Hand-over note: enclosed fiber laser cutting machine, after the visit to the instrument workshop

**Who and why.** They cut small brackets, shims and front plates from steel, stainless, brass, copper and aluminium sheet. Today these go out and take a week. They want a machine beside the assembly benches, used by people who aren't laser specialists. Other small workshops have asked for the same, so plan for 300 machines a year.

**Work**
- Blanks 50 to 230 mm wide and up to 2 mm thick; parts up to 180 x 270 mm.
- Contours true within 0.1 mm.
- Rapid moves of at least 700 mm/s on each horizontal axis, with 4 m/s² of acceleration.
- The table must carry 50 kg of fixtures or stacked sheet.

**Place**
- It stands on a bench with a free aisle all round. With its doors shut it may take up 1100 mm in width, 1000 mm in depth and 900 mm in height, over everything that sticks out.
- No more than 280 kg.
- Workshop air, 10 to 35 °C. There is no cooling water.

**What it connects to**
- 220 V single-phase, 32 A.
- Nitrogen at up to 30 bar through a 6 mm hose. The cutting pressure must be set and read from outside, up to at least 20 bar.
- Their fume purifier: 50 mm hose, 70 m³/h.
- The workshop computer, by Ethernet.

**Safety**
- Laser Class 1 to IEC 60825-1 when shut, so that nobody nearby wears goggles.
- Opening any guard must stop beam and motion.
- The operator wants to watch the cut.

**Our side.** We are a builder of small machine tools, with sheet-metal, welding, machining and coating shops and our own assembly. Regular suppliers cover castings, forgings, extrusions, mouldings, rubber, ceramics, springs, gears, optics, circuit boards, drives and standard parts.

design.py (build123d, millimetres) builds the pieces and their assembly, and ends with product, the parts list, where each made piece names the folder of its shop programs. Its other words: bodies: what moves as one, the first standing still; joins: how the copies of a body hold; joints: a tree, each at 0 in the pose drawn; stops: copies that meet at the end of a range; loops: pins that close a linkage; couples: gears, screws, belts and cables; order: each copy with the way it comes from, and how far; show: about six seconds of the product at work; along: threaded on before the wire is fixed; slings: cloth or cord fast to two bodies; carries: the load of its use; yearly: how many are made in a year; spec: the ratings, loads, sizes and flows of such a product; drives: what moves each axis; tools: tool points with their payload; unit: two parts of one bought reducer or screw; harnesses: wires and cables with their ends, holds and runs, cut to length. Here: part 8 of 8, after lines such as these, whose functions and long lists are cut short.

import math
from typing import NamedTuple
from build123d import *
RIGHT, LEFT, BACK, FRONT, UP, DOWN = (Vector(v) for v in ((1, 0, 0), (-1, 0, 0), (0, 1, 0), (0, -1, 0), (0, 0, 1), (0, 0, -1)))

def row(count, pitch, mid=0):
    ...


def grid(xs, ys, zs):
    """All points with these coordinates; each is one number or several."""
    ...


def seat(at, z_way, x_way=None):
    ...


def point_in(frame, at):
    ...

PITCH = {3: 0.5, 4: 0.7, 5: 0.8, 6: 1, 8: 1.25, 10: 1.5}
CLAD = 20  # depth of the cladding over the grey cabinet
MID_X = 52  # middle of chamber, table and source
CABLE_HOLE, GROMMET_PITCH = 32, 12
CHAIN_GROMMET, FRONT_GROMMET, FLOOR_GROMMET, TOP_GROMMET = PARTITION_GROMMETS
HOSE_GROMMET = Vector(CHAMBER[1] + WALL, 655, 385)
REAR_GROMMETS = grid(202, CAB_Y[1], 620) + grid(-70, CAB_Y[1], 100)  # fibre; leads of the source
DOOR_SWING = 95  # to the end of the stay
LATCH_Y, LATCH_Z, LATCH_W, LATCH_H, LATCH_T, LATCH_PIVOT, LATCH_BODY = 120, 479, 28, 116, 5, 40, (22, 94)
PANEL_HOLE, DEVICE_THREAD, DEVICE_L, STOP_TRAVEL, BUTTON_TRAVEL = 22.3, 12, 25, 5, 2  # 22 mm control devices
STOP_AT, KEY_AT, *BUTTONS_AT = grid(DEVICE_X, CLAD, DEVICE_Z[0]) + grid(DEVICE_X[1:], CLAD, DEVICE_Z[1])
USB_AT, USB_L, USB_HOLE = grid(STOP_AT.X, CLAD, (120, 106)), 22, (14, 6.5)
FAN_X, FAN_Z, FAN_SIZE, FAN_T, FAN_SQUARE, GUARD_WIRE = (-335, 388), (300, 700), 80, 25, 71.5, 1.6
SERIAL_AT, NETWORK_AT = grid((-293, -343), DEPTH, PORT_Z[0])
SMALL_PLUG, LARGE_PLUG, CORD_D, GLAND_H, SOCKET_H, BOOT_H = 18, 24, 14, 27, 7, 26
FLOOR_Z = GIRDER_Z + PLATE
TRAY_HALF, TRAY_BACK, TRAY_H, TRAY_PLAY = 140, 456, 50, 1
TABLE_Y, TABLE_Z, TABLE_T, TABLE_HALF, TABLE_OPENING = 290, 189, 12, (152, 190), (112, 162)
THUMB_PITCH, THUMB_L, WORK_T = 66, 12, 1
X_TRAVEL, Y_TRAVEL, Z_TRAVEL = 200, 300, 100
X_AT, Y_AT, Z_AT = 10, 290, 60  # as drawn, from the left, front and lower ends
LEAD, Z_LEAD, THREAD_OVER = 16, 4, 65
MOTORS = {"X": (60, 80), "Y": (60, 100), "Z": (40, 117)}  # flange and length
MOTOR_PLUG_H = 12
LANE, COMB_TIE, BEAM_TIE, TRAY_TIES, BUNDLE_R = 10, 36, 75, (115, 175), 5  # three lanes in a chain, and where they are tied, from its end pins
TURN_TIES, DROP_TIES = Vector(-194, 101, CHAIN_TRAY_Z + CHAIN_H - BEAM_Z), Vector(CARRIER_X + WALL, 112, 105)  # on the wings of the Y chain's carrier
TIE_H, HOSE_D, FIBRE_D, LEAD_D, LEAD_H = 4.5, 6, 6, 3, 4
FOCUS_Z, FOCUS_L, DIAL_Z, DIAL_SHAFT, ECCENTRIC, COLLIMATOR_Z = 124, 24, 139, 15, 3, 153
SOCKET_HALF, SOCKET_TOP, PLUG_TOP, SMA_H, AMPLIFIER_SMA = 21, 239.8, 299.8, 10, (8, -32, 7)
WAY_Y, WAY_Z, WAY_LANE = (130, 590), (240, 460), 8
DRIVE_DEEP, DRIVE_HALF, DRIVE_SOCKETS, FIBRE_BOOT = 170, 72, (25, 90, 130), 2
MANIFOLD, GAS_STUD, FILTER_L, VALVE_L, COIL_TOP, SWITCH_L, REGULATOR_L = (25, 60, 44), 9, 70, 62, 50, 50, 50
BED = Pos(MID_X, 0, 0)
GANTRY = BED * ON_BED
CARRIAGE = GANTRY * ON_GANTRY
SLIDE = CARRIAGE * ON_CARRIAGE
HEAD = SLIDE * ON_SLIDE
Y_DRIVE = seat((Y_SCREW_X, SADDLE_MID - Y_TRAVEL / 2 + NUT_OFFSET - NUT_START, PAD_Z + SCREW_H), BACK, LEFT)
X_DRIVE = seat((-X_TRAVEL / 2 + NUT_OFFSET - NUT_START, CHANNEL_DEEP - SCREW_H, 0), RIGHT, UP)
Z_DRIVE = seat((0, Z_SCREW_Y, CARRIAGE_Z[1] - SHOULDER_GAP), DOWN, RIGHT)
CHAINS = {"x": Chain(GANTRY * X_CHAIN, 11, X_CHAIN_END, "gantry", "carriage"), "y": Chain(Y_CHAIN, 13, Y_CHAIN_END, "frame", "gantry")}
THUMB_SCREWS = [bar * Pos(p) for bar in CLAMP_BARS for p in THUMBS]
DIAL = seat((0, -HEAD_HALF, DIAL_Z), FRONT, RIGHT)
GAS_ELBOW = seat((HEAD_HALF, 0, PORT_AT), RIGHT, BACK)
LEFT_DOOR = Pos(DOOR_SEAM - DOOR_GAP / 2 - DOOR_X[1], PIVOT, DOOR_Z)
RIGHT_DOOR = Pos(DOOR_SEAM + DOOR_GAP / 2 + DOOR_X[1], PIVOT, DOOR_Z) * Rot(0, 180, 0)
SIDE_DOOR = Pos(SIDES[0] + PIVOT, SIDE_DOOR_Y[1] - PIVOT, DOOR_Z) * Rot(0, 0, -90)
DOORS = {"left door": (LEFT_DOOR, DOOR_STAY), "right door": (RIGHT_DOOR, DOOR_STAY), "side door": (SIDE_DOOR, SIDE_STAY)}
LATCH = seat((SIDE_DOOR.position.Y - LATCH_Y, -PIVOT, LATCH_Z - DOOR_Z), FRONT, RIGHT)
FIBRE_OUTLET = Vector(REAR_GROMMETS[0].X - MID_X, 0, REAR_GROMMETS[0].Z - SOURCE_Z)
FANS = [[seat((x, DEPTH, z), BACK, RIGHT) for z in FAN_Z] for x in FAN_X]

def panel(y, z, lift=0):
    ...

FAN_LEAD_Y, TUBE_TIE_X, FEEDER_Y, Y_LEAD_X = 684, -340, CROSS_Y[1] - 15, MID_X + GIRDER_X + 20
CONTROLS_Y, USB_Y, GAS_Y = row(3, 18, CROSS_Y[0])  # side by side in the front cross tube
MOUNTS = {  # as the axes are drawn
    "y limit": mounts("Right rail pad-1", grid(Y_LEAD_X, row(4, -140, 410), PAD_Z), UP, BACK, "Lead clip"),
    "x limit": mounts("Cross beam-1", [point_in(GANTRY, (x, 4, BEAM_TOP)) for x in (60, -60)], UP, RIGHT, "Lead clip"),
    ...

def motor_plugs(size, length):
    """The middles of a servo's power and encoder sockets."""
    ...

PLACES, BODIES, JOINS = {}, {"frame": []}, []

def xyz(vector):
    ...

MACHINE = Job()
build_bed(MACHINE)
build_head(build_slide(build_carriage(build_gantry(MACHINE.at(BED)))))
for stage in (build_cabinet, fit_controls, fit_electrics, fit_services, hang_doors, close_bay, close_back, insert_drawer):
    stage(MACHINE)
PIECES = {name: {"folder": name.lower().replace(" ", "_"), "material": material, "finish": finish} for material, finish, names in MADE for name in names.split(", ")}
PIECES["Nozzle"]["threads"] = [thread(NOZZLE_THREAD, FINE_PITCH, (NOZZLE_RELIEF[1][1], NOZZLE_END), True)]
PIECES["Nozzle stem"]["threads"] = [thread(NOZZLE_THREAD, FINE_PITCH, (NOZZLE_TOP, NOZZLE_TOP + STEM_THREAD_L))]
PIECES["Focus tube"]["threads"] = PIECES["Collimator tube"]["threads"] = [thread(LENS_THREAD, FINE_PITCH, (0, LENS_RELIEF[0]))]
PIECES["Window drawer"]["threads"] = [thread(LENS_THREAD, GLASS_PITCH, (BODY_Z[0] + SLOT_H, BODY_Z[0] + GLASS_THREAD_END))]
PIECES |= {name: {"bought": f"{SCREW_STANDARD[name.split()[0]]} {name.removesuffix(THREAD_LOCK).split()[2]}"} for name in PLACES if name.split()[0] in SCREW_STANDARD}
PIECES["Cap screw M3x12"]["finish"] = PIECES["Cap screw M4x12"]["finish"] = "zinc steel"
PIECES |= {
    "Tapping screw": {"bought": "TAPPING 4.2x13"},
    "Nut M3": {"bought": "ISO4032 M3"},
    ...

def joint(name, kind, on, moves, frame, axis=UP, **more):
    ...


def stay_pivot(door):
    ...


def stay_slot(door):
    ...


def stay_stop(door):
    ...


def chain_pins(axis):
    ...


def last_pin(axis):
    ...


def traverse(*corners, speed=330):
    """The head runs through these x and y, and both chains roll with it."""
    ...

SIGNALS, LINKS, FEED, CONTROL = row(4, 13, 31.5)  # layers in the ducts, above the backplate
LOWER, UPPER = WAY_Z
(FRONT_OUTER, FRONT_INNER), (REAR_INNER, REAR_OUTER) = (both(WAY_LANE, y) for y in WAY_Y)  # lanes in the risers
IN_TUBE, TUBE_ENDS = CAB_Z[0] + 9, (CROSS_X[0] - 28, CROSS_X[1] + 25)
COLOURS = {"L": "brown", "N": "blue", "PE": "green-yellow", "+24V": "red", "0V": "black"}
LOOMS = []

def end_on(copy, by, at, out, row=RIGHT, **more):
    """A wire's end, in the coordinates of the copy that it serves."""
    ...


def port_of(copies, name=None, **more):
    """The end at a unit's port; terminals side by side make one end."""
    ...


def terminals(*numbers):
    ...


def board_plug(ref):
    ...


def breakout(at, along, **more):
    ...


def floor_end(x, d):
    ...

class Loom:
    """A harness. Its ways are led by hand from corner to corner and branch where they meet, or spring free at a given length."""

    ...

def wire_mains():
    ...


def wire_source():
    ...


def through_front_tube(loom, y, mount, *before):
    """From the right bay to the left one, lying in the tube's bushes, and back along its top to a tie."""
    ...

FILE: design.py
def wire_controls():
    drives = {f"drive{k}": port_of(f"Servo drive-{k}", "control") for k in (1, 2, 3)}
    low = Loom("24 V links", "Interface board-1", supply=port_of("Power supply-1", "out"), rail=port_of(terminals(*range(1, 10)), "top"), board=board_plug("J4"),
               relay=port_of("Safety relay-1", "supply", keyed="coding pins"), enable=port_of("Safety relay-1", "enable", keyed="coding pins"),
               laser=port_of("Contactor-1", "A2"), servos=port_of("Contactor-2", "A2"), controller=port_of("Motion controller-1", "supply"), **drives,
               **{end: port_of("Guard relay-1", name, keyed="coding pins") for end, name in (("guard", "supply"), ("guards", "guards"), ("release", "enable"))})
    low.comb(UPPER, CONTROL, FRONT_INNER, "rail", "guard", "guards", "release", "relay", "enable", "supply", "board", "servos", "laser", *drives)
    low.lead("controller", low.point("controller") + FRONT * 16, panel(FRONT_INNER, 560, CONTROL), panel(FRONT_INNER, UPPER, CONTROL))
    low.wires("0.75 mm2", 2, "+24V supply.1 rail.4", "0V supply.2 rail.1")
    low.wires("0.5 mm2", 1.2, "+24V supply.1 drive1.1 drive2.1 drive3.1", "0V supply.2 drive1.2 drive2.2 drive3.2")
    low.wires("0.5 mm2", 0.9, "+24V rail.5 controller.1", "0V rail.2 controller.2", "+24V>L+ rail.6 board.3", "0V rail.3 board.4", "LIGHT rail.7 board.5",
              "+24V relay.1 supply.3 enable.3", "0V guard.2 relay.4 supply.4 servos.1 laser.1", "RUN release.1 guard.1 enable.4 release.3", "READY release.2 board.6")
    low.wires("0.5 mm2", 0.05, "STOP_A rail.8 relay.2", "STOP_B rail.9 relay.3", "LOOP_A board.1 enable.1", "LOOP_B board.2 enable.2",
              "GUARD_A guards.1 board.9", "S12 board.7 guards.2", "GUARD_B guards.3 board.10", "S22 board.8 guards.4",
              "READY release.2 drive1.3 drive2.3 drive3.3", "TORQUE release.4 drive1.4 drive2.4 drive3.4")

    devices = {"stop": "Emergency stop-1", "key": "Key switch-1", **{f"button{k}": f"Push button-{k}" for k in (1, 2, 3)}}
    front = Loom("Controls", "@backplate", 4, **{name: port_of(copy, keyed="coloured housings") for name, copy in devices.items()}, rail=port_of(terminals(3, 5, 6, 7, 8, 9), "bottom"),
                 laser=port_of("Contactor-1", "A1"), servos=port_of("Contactor-2", "A1"), **{f"mirror{k}": port_of(f"Contactor-{k}", "mirror") for k in (1, 2)},
                 channels=port_of("Safety relay-1", "stop", keyed="coding pins"), start=port_of("Safety relay-1", "start", keyed="coding pins"))
    tie, spine = front.point(MOUNTS["controls"][0]), Vector(STOP_AT.X, CLAD + DEVICE_L + 17, 132)
    for name in devices:
        at = front.point(name)
        front.lead(at, *grid(at.X, spine.Y, (at.Z, spine.Z)))
    front.lead(spine, (tie.X + 20, spine.Y, spine.Z), tie + RIGHT * 20, tie)
    tube = through_front_tube(front, CONTROLS_Y, 0, tie)
    front.lead(tube, panel(tube.Y, tube.Z, CONTROL), panel(FRONT_OUTER, 190, CONTROL), panel(FRONT_OUTER, LOWER, CONTROL))
    front.comb(LOWER, CONTROL, FRONT_OUTER, "rail", "channels", "start", "servos", "laser", "mirror1", "mirror2")
    front.wires("0.5 mm2", 0.05, "S11 channels.1 stop.1", "STOP_A stop.2 rail.5", "S21 channels.2 stop.3", "STOP_B stop.4 rail.6",
                "S33 channels.3 key.1", "RESET key.2 mirror1.1", "MIRROR mirror1.2 mirror2.1", "S34 mirror2.2 channels.4",
                "+24V rail.3 button3.1", "LIGHT button3.2 rail.4", "0V rail.1 button3.3 button1.3 button2.3")
    front.wires("0.5 mm2", 0.25, "+24V start.1 rail.2 start.3", "SAFE_A start.2 key.3", "KEYED key.4 button1.1", "LASER_ON button1.2 laser.1",
                "SAFE_B start.4 button2.1", "SERVO_ON button2.2 servos.1")


def wire_data():
    outside = Loom("Network lead", None, computer=floor_end(NETWORK_AT.X - 10, 7), plug=end_on("Network socket-1", "RJ45", UP * BOOT_H, UP, drawn="Network plug-1"))
    outside.spring("computer", 175, "plug")
    outside.cable("Cat6 teal", 7, "computer", "plug", amps=0.1)

    inside = Loom("Network patch", "@backplate", 2.5, controller=port_of("Motion controller-1", "network"), socket=port_of("Network socket-1", after="@data panel"))
    lane, behind = LOWER - WAY_LANE, inside.point("socket") + FRONT * 30
    head, foot, tail = MOUNTS["front riser"][0], *MOUNTS["lower duct"]
    inside.spring("controller", 335, panel(FRONT_OUTER, 660, LINKS), panel(FRONT_OUTER, 490, LINKS), head)
    inside.lead(head, panel(FRONT_OUTER, lane, 9), foot, tail)
    inside.spring(tail, 275, panel(620, lane - 8, 9), panel(650, 180, CONTROL), behind + (10, -10, 30), "socket")
    inside.cable("Cat6 grey", 5, "controller", "socket", amps=0.1)

    for k, sender in enumerate(("Motion controller-1", "Servo drive-1", "Servo drive-2"), 1):
        bus = Loom(f"Drive bus {k}", "Interface board-1", sender=port_of(sender, "bus out"), drive=port_of(f"Servo drive-{k}", "bus in"))
        bus.spring("sender", 105 if k > 1 else 160, "drive")
        bus.cable("Cat6 green", 5, "sender", "drive", amps=0.1)

    ribbon = Loom("Ribbon", "Interface board-1", board={"board": "Interface board-1", "ref": "J8", "exit": xyz(UP)}, controller=port_of("Motion controller-1", "ribbon", exit=xyz(DOWN)))
    ribbon.spring("board", 55, "controller")
    ribbon.cable_list.append({"kind": "ribbon 16-way", "from": "board", "to": "controller", "amps": 0.05})

    usb = Loom("USB", "@backplate", 4, **{f"socket{k}": port_of(f"USB socket-{k}") for k in (1, 2)}, **{f"plug{k}": port_of("Motion controller-1", f"usb {k}") for k in (1, 2)})
    usb.holds.update(behind=breakout((365, 66, 113), RIGHT), riser=breakout(panel(FRONT_INNER, 580, FEED), UP))
    foot = MOUNTS["front riser"][1]
    usb.spring("behind", 160, (445, 82, 80), MOUNTS["controls"][1], 920, *grid(row(8, -100, -45), USB_Y, IN_TUBE + 2), (TUBE_ENDS[0], USB_Y, 62),
               MOUNTS["front tube"][1], 325, panel(110, 120, CONTROL), foot)
    usb.lead(foot, "riser")
    for k, at in enumerate(USB_AT, 1):
        usb.spring(f"socket{k}", 97, (at.X + 25, 62, at.Z), "behind")
        usb.spring("riser", 135 - 20 * k, f"plug{k}")
        usb.cable("USB cable", 4, f"socket{k}", f"plug{k}", amps=0.5)


def wire_sensors():
    low = Loom("Y limits and drawer", "@backplate", 3, front=port_of("Limit sensor-1"), rear=port_of("Limit sensor-2"), drawer=port_of("Interlock sensor-3"), plug=board_plug("J5"))
    front, rear, drawer, sill = low.point("front"), low.point("rear"), low.point("drawer"), [low.point(mount) for mount in MOUNTS["sill"]]
    pair, gate = Vector(front.X, 120, front.Z), FRONT_GROMMET + (15, 0, -GROMMET_PITCH / 2)
    low.holds.update(pair=breakout(pair, FRONT), gate=breakout(gate, LEFT))
    foot = MOUNTS["front riser"][2]
    low.lead(rear, *grid((rear.X, Y_LEAD_X), rear.Y + 22, rear.Z), *MOUNTS["y limit"], (Y_LEAD_X, 175, rear.Z), pair + BACK * 12 + RIGHT, pair)
    low.lead(front, pair, pair + FRONT * 10, (front.X - 4, 78, 158), sill[0] + (52, 18, 12), sill[0] + (24, 3, 3), *sill, sill[-1] + LEFT * 50, gate + RIGHT * 20, gate)
    low.spring("drawer", 75, drawer + (8, 20, 15), "gate", 16, low.grommet("Twin grommet-1"), 224, panel(90, 160, SIGNALS), foot)
    low.lead(foot, panel(FRONT_INNER, UPPER - WAY_LANE, SIGNALS))
    low.comb(UPPER - WAY_LANE, SIGNALS, FRONT_INNER, "plug")
    low.sensor_leads("plug", "front", "rear")
    low.guard_leads("plug", 7, "drawer")

    high = Loom("Doors and lamp", "@backplate", 3, left=port_of("Interlock sensor-1"), right=port_of("Interlock sensor-2"), side=port_of("Interlock sensor-4"),
                lamp=port_of("Lamp-1"), plug=board_plug("J7"))
    header, ties = ([high.point(mount) for mount in MOUNTS[name]] for name in ("header", "doors"))
    pair, gate = header[-1] + RIGHT * 20, TOP_GROMMET + RIGHT * 12
    high.holds.update(pair=breakout(pair, LEFT), gate=breakout(gate, LEFT), bay=breakout(ties[0] + UP * 30, DOWN))
    high.spring("right", 130, high.point("right") + (-25, 15, -5), MOUNTS["header"][0])
    high.spring("left", 90, high.point("left") + (-20, 15, -5), "pair")
    high.lead(*header, header[-1] + LEFT * 18, gate + RIGHT * 18, gate)
    high.spring("lamp", 70, gate + (18, 18, -8), "gate")
    high.spring("side", 130, MOUNTS["side door"][0], 175, "bay")
    high.lead(gate, high.grommet("Lead grommet-1"), (ties[0].X, gate.Y, gate.Z), "bay", *ties, panel(ties[0].Y, UPPER + WAY_LANE, SIGNALS))
    high.comb(UPPER + WAY_LANE, SIGNALS, ties[0].Y, "plug")
    high.guard_leads("plug", 1, "left", "right", "side")
    high.wires("AWG22", 0.25, "+24V plug.13 lamp.1", "LAMP plug.14 lamp.2")

    gas = Loom("Gas bay", "@gas train", 2.5, valve=port_of("Gas valve-1"), switch=port_of("Pressure switch-1"), draught=port_of("Draught switch-1"),
               fans=port_of(terminals(10, 11), "top"), plug=board_plug("J6"))
    gas.holds["duct"] = breakout(panel(FRONT_OUTER, LOWER, FEED), UP)
    top, *down, ahead, behind, on_tube = (gas.point(mount) for mount in MOUNTS["gas"])
    for name in ("switch", "valve"):
        gas.lead(name, (top.X, gas.point(name).Y, top.Z), top)
    gas.lead(top, (top.X, down[0].Y, top.Z), *down, (top.X, down[0].Y, ahead.Z))
    gas.lead("draught", (top.X, down[0].Y, gas.point("draught").Z))
    gas.lead("fans", gas.point("fans") + FRONT * 20, behind + BACK * 30, behind, ahead, *grid(top.X, on_tube.Y, (ahead.Z, on_tube.Z)), on_tube)
    tube = through_front_tube(gas, GAS_Y, 2, on_tube, (TUBE_ENDS[1], on_tube.Y, on_tube.Z), (TUBE_ENDS[1], GAS_Y, IN_TUBE))
    gas.lead(tube, panel(tube.Y, tube.Z, FEED), panel(FRONT_OUTER, 190, FEED), "duct", cover="braid")
    gas.lead("duct", panel(FRONT_OUTER, UPPER, FEED))
    gas.comb(UPPER, FEED, FRONT_OUTER, "plug")
    gas.wires("0.5 mm2", 0.35, "ARMED plug.1 valve.1", "VALVE plug.2 valve.2", "+24V plug.3 draught.1", "DRAUGHT draught.2 switch.1", "PRESSURE plug.4 switch.2", "+24V plug.5 fans.2", "0V plug.6 fans.1")


def fan_loom(side, after, first, supply):
    loom = Loom(f"{side} fans", after, 2, lower=port_of(f"Fan frame-{first}"), upper=port_of(f"Fan frame-{first + 1}", "turned"), supply=port_of(supply, "bottom"))
    ties = [loom.point(mount) for mount in MOUNTS[f"{side.lower()} fans"]]
    for fan in ("upper", "lower"):
        at = loom.point(fan)
        loom.lead(at, *grid((at.X, ties[0].X), FAN_LEAD_Y, at.Z), ties[-1])
        loom.wires("AWG22", 0.1, f"0V supply.1 {fan}.1", f"+24V supply.2 {fan}.2")
    return loom, ties[-1]


def wire_fans():
    left, foot = fan_loom("Left", "@backplate", 1, terminals(1, 4))
    lane = LOWER - WAY_LANE - 2
    left.holds["duct"] = breakout(panel(REAR_OUTER, lane, CONTROL), FRONT)
    left.lead(foot, (foot.X, foot.Y, lane), panel(630, lane, CONTROL), "duct", cover="sleeve")
    left.lead("duct", panel(380, lane, CONTROL), panel(300, lane, FEED))
    left.comb(lane, FEED, 300, "supply")
    right, foot = fan_loom("Right", "@gas train", 3, terminals(10, 11))
    right.lead(foot, foot + DOWN * 40, right.point("supply") + BACK * 25, "supply")


def servo_loom(axis, drive, amps, r=BUNDLE_R, brake=(), **ends):
    cores = [(f"{axis} {phase}", colour, amps) for phase, colour in zip("UVW", ("brown", "black", "grey"))] + [("PE", COLOURS["PE"], 0), *brake]
    for name, at, plug in zip(("motor", "encoder"), motor_plugs(*MOTORS[axis]), (f"M12 power {len(cores)}", "M8 8")):  # S and M coded, 630 V, earth first
        ends[name] = end_on("Y motor-1", "mould", at + DOWN * 8, DOWN) if axis == "Y" else end_on(f"{axis} motor-1", plug, at + BACK * (MOTOR_PLUG_H / 2), BACK)
    loom = Loom(f"{axis} motor", "@backplate", r, power=port_of(f"Servo drive-{drive}", "motor", fitted_in_place=True), feedback=port_of(f"Servo drive-{drive}", "encoder"), **ends)
    loom.cable(f"{len(cores)}x0.34 screened chain cable orange", 5.5, "power", "motor", cores=[[net, str(k), str(k), colour, load] for k, (net, colour, load) in enumerate(cores, 1)])
    loom.cable("screened encoder chain cable green", 4.5, "feedback", "encoder", amps=0.2)
    return loom


def wire_axes():
    y = servo_loom("Y", 1, 2.8)
    y.holds.update(split=breakout((-330, 360, 462), (0.4, -1, 0)), fork=breakout(FRONT_GROMMET + (18, 0, GROMMET_PITCH / 2), LEFT))
    y.spring("power", 120, "split", 125, "feedback")
    y.spring("split", 420, (-310, 250, 462), (-305, 100, 460), (-250, 70, 420), MOUNTS["y motor"][0], 80, MOUNTS["y motor"][1], 176, (-270, 55, 190), y.grommet("Twin grommet-1", 1), 19, "fork")
    y.spring("motor", 115, (-141, 74, 174), "fork", 95, "encoder")

    x = servo_loom("X", 2, 1.5, plug=board_plug("J2"), left=port_of("X limit sensor-1"), right=port_of("X limit sensor-2"))
    left, tie = x.point("left"), x.point(MOUNTS["beam"][0])
    x.holds.update(split=breakout((-345, 560, 418), (0, 1, -0.2)), gate=breakout(CHAIN_GROMMET + (-14, 0, -GROMMET_PITCH / 2), RIGHT), duct=breakout(panel(600, UPPER, SIGNALS), BACK),
                   fork=breakout((-146, 654, 360), (0, 0.45, -1), body="gantry"), pair=breakout(left + LEFT * 18, LEFT, body="gantry"))
    x.spring("power", 150, "split", 140, "feedback")
    x.comb(UPPER, SIGNALS, 600, "plug")
    x.spring("duct", 105, (-265, 645, 435), "gate", cover="spiral")
    x.spring("split", 180, (-300, 650, 414), "gate", 13, x.grommet("Chain grommet-1"), 155, (-186, 625, 402), x.on_tray(0, LANE), 80, "y fixed", cover="ties")
    x.chain("y", LANE)
    x.spring("y moving", 135, x.bridge("wing", "Y chain carrier-1", GANTRY * seat(DROP_TIES, RIGHT, DOWN)), 33, "fork")
    x.spring("motor", 106, "fork", 100, "encoder")
    x.spring("fork", 110, (-125, 630, 334), MOUNTS["beam"][0])
    x.lead(tie, (tie.X, left.Y, left.Z), "pair", left)
    x.lead("right", *MOUNTS["x limit"], left + RIGHT * 55, left + (35, 8, 0), left + (-2, 8, 0), "pair")
    x.sensor_leads("plug", "left", "right")

    z = servo_loom("Z", 3, 0.9, brake=[("BRAKE", "red", 0.3), ("0V", "blue", 0.3)], plug=board_plug("J1"), lower=port_of("Limit sensor-3"), upper=port_of("Limit sensor-4"),
                   height=port_of("Motion controller-1", "height", fitted_in_place=True), amplifier=port_of("Height amplifier-1"))
    upper, height = z.point("upper"), z.point("height")
    z.holds.update(split=breakout((-350, 605, 455), (0.2, 1, -0.4)), gate=breakout(CHAIN_GROMMET + (-14, 0, GROMMET_PITCH / 2), RIGHT), duct=breakout(panel(600, UPPER + WAY_LANE, SIGNALS), BACK),
                   join=breakout(panel(440, UPPER + WAY_LANE, SIGNALS), BACK), branch=breakout((-112, 574, 504), UP, body="carriage"),
                   fork=breakout((-80, 598, 580), (0.5, 0, 1), body="carriage"), pair=breakout(upper + UP * 25, UP, body="carriage"))
    z.spring("power", 115, "split", 105, "feedback")
    z.comb(UPPER + WAY_LANE, SIGNALS, 600, "plug")
    z.lead(height, panel(400, height.Z, SIGNALS), panel(400, UPPER + WAY_LANE + 1, SIGNALS), "join")
    z.spring("duct", 150, (-275, 655, 455), "gate", cover="spiral")
    z.spring("split", 165, (-290, 668, 430), "gate", 13, z.grommet("Chain grommet-1", 1), 160, (-180, 622, 408), z.on_tray(0, -LANE), 80, "y fixed", cover="ties")
    z.chain("y", -LANE)
    z.chain("x", LANE)
    z.spring("y moving", 99, z.on_wing(-LANE), 192, MOUNTS["x chain"][1], 39, "x fixed", cover="ties")
    z.spring("x moving", 71, "branch", 93, "fork")
    z.spring("motor", 102, "fork", 125, "encoder")
    z.spring("branch", 125, (-100, 540, 544), MOUNTS["z motor"][0], 218, (-85, 410, 540), "amplifier")
    z.spring("branch", 120, (-112, 530, 534), "pair")
    z.lead(upper, "pair")
    z.lead("lower", *MOUNTS["z limit"], upper + DOWN * 55, upper + (0, -10, -32), upper + (0, -10, 2), "pair")
    z.sensor_leads("plug", "lower", "upper")
    z.cable("4x0.14 screened chain cable black", 4, "height", "amplifier",
            cores=[[net, str(k), str(k), colour, 0.05] for k, (net, colour) in enumerate((("+24V", "brown"), ("0V", "blue"), ("HEIGHT_A", "white"), ("HEIGHT_B", "black")), 1)])


def lay_lines():
    """Sensor lead, fibre and gas hoses."""
    coax = Loom("Sensor lead", "Fibre plug-1", amplifier=end_on("Height amplifier-1", "SMA", AMPLIFIER_SMA, FRONT), head=end_on("Sensor socket-1", "SMA", UP * SMA_H, UP))
    coax.spring("amplifier", 165, *[point_in(HEAD, p) for p in ((-33, -13, 70), (-52, -8, 45), (-72, -2, 75))], "head")
    coax.cable("coax brown", 2.5, "amplifier", "head", amps=0.01)

    fibre = Loom("Fibre", "Laser source-1", source=end_on("Laser source-1", "mould", FIBRE_OUTLET + FRONT * FIBRE_BOOT, FRONT), head=end_on("Fibre plug-1", "mould", UP * PLUG_TOP, UP))
    fibre.holds["wall"] = {"by": "Fibre grommet-1", **breakout(REAR_GROMMETS[0] + FRONT * 7, FRONT)}  # the rest of the fibre's length lies coiled in the source
    fibre.spring("source", 13, "wall", 835, (235, 550, 630), (210, 360, 680), (70, 300, 725), (-35, 395, 675), "head")
    fibre.cable("process fibre yellow", FIBRE_D, "source", "head")

    inlet = Loom("Inlet hose", "@gas train", inlet=end_on("Gas inlet-1", "fitting", DOWN * 24, DOWN), filter=end_on("Gas filter-1", "fitting", UP * FILTER_L, UP))
    inlet.spring("inlet", 365, (420, 630, 240), (400, 625, 420), "filter")
    inlet.cable("PA12 hose 6x3 blue", HOSE_D, "inlet", "filter")  # heavy wall, for the unregulated gas

    hose = Loom("Head hose", "@gas train", HOSE_D / 2, valve=end_on("Gas valve-1", "fitting", UP * VALVE_L, UP), head=end_on("Gas elbow-1", "fitting", (0, 22, 15), BACK))
    hose.chain("y", 0)
    hose.chain("x", -LANE)
    hose.spring("valve", 245, (428, 262, 418), MOUNTS["bay hose"][0], 140, MOUNTS["bay hose"][1], 214, (430, 635, HOSE_GROMMET.Z), hose.grommet("Hose grommet-1"), 137, MOUNTS["hose"][0])
    hose.lead(*MOUNTS["hose"])
    hose.spring(MOUNTS["hose"][-1], 146, hose.on_tray(1, 0), 140, "y fixed")
    hose.spring("y moving", 83, hose.on_wing(0), 200, MOUNTS["x chain"][0], 39, "x fixed")
    hose.spring("x moving", 195, (-102, 545, 509), (-85, 520, 564), MOUNTS["z motor"][1], 349, (15, 470, 570), (8, 385, 480), "head")
    hose.cable("PA12-HIPHL hose 6x4 blue", HOSE_D, "valve", "head")  # high-pressure grade


for stage in (wire_mains, wire_source, wire_controls, wire_data, wire_sensors, wire_fans, wire_axes, lay_lines):
    stage()

CUT_AT = WORK_T + 1 - Z_AT  # the nozzle stands 1 above the sheet
product = {
    "name": "Enclosed fiber laser cutting machine",
    "yearly": 300,
    "pieces": PIECES,
    "bodies": BODIES,
    "joins": JOINS,

    "joints": [
        joint("y axis", "slide", "frame", "gantry", GANTRY, BACK, range=[-Y_AT, Y_TRAVEL - Y_AT]),
        joint("x axis", "slide", "gantry", "carriage", CARRIAGE, RIGHT, range=[-X_AT, X_TRAVEL - X_AT]),
        joint("z axis", "slide", "carriage", "slide", SLIDE, UP, range=[-Z_AT, Z_TRAVEL - Z_AT]),
        joint("y screw", "hinge", "frame", "y screw", BED * Y_DRIVE),
        joint("x screw", "hinge", "gantry", "x screw", GANTRY * X_DRIVE),
        joint("z screw", "hinge", "carriage", "z screw", CARRIAGE * Z_DRIVE, DOWN),
        joint("focus dial", "hinge", "slide", "dial", HEAD * DIAL, holds_by=["Dial O-ring-1", "Head body-1"]),
        joint("focus", "slide", "slide", "focus", HEAD * Pos(0, 0, FOCUS_Z)),
        joint("right door", "hinge", "frame", "right door", RIGHT_DOOR, DOWN, range=[0, DOOR_SWING], holds_by="hand"),  # a magnet holds each front door shut
        joint("left door", "hinge", "frame", "left door", LEFT_DOOR, DOWN, range=[0, DOOR_SWING], holds_by="hand", after={"right door": 90}),  # free once the right one is ajar
        joint("side door", "hinge", "frame", "side door", SIDE_DOOR, DOWN, range=[0, DOOR_SWING], holds_by="hand", after={"latch": 90}),
        *map(stay_pivot, DOORS),
        joint("latch", "hinge", "side door", "latch", SIDE_DOOR * LATCH * Pos(0, LATCH_PIVOT, 0), DOWN, range=[0, 90]),  # the handle springs out of its case before it turns
        joint("drawer", "slide", "frame", "drawer", Pos(MID_X, TABLE_Y, FLOOR_Z), FRONT, range=[0, TRAY_BACK], comes_out=True),
        joint("stop", "slide", "frame", "stop", Pos(STOP_AT), BACK, range=[0, STOP_TRAVEL]),  # it latches, and a twist lets it go
        joint("key", "hinge", "frame", "key", Pos(KEY_AT), FRONT, range=[0, 90]),
        *[joint(f"button {k}", "slide", "frame", f"button {k}", Pos(at), BACK, range=[0, BUTTON_TRAVEL]) for k, at in enumerate(BUTTONS_AT, 1)],
        *[joint(f"thumb screw {k}", "screw", "frame", f"thumb screw {k}", BED * place, pitch=PITCH[4], range=[0, 16 * 360], comes_out=True) for k, place in enumerate(THUMB_SCREWS, 1)],
        *[joint(f"fan {k}", "hinge", "frame", f"fan {k}", fan * Pos(0, 0, -FAN_T / 2)) for k, fan in enumerate(FANS[0] + FANS[1], 1)],
        *chain_pins("x"),
        *chain_pins("y"),
    ],
    "loops": [
        {"between": ["focus", "dial"], "type": "slot", "at": xyz(point_in(HEAD * DIAL, (ECCENTRIC, 0, -12.5))), "axis": xyz(FRONT), "along": xyz(RIGHT)},
        *map(stay_slot, DOORS),
        *map(last_pin, CHAINS),
    ],
    "stops": [*map(stay_stop, DOORS)],
    "couples": [
        {"follows": f"{axis.lower()} screw", "drive": f"{axis.lower()} axis", "ratio": -360 / lead, "between": [f"{axis} ball screw-1", f"{axis} ball nut-1"], "unit": True}
        for axis, lead in (("Y", LEAD), ("X", LEAD), ("Z", Z_LEAD))
    ],
    "slings": [
        *[[f"{end} bellows-{k}", "frame", "gantry"] for end in ("Front", "Rear") for k in (1, 2)],
        *[[f"{side} bellows-1", "gantry", "carriage"] for side in ("Left", "Right")],
        *[[f"{end} bellows-1", "carriage", "slide"] for end in ("Lower", "Upper")],
    ],
    "drives": [  # 3000 rpm; thrust = 2 pi x torque x 0.9 / lead
        {"joint": "y axis", "by": ["Y motor-1", "Y motor shaft-1"], "rated": 448, "peak": 1340, "speed": 800, "brake": False},
        {"joint": "x axis", "by": ["X motor-1", "X motor shaft-1"], "rated": 225, "peak": 670, "speed": 800, "brake": False},
        {"joint": "z axis", "by": ["Z motor-1", "Z motor shaft-1"], "rated": 450, "peak": 1340, "speed": 200, "brake": True},
        *[{"joint": f"fan {k}", "by": [f"Fan frame-{k}", f"Fan rotor-{k}"], "rated": 0.004, "peak": 0.008, "speed": 18000, "brake": False} for k in range(1, 5)],
    ],
    "tools": [
        {"on": "Nozzle-1", "at": xyz(HEAD.position), "payload_kg": 0},
        {"on": "Table frame-1", "at": [MID_X, TABLE_Y, TABLE_Z], "payload_kg": 60},
    ],
    "carries": [{"on": ["Lower jaw-1", "Lower jaw-2"], "newtons": 590}],
    "harnesses": [loom.harness() for loom in LOOMS],
    "order": MACHINE.steps,
    "show": [
        {"move": {"key": 90}, "seconds": 0.3},
        {"move": {"key": 45, "button 1": BUTTON_TRAVEL, "button 2": BUTTON_TRAVEL}, "seconds": 0.2},
        *traverse((0, 0), (10, -270)),
        {"move": {"z axis": CUT_AT}, "seconds": 0.5},
        *traverse((10, -270), (170, -270), (170, -110), (10, -110), (10, -270)),
        {"move": {"z axis": 0}, "seconds": 0.4},
        *traverse((10, -270), (0, 0)),
        {"move": {"right door": DOOR_SWING}, "seconds": 0.6},
        {"move": {"left door": DOOR_SWING, "drawer": 250}, "seconds": 0.8},
        {"move": {"left door": 0, "drawer": 0}, "seconds": 0.8},
        {"move": {"right door": 0, "key": 0, "button 1": 0, "button 2": 0}, "seconds": 0.5},
    ],
    "spec": {
        "size": [950, 892, 780],  # 820 deep without the handles and the exhaust stub
        "grams": 220000,
        "volts": 220,
        "watts": 5000,
        "mates": [["Right rail pad-1", "rail bed 15"], ["Right saddle-1", "square block 15 table"], ["Motor bracket-1", "servo 60 input"], ["Z motor mount-1", "servo 40 input"],
                  ["Left rail pad-1", "BK 12 base"], ["Z motor mount-1", "FK 10 mount"], ["Front wall-1", "22 hole", xyz(STOP_AT), xyz(FRONT)], ["Gas block-1", "G1/8 port"]],
        "work": [{"drive": f"{axis} axis", "by": "motor", "out": f"{axis} axis", "travel": travel, "newtons": newtons, "rated": rated}
                 for axis, travel, newtons, rated in (("y", Y_TRAVEL, 130, 448), ("x", X_TRAVEL, 55, 225), ("z", Z_TRAVEL, 20, 450))],  # 0.5 g
        "loads": [{"in": "Gas block-1", "bar": 25}, {"in": "Gas manifold-1", "bar": 25}],
        "flows": [{"of": "nitrogen", "bar": 25, "in": xyz(point_in(HEAD * GAS_ELBOW, (0, 20, 15))), "out": xyz(point_in(HEAD, UP)), "bore": 1.4}],
    },
}
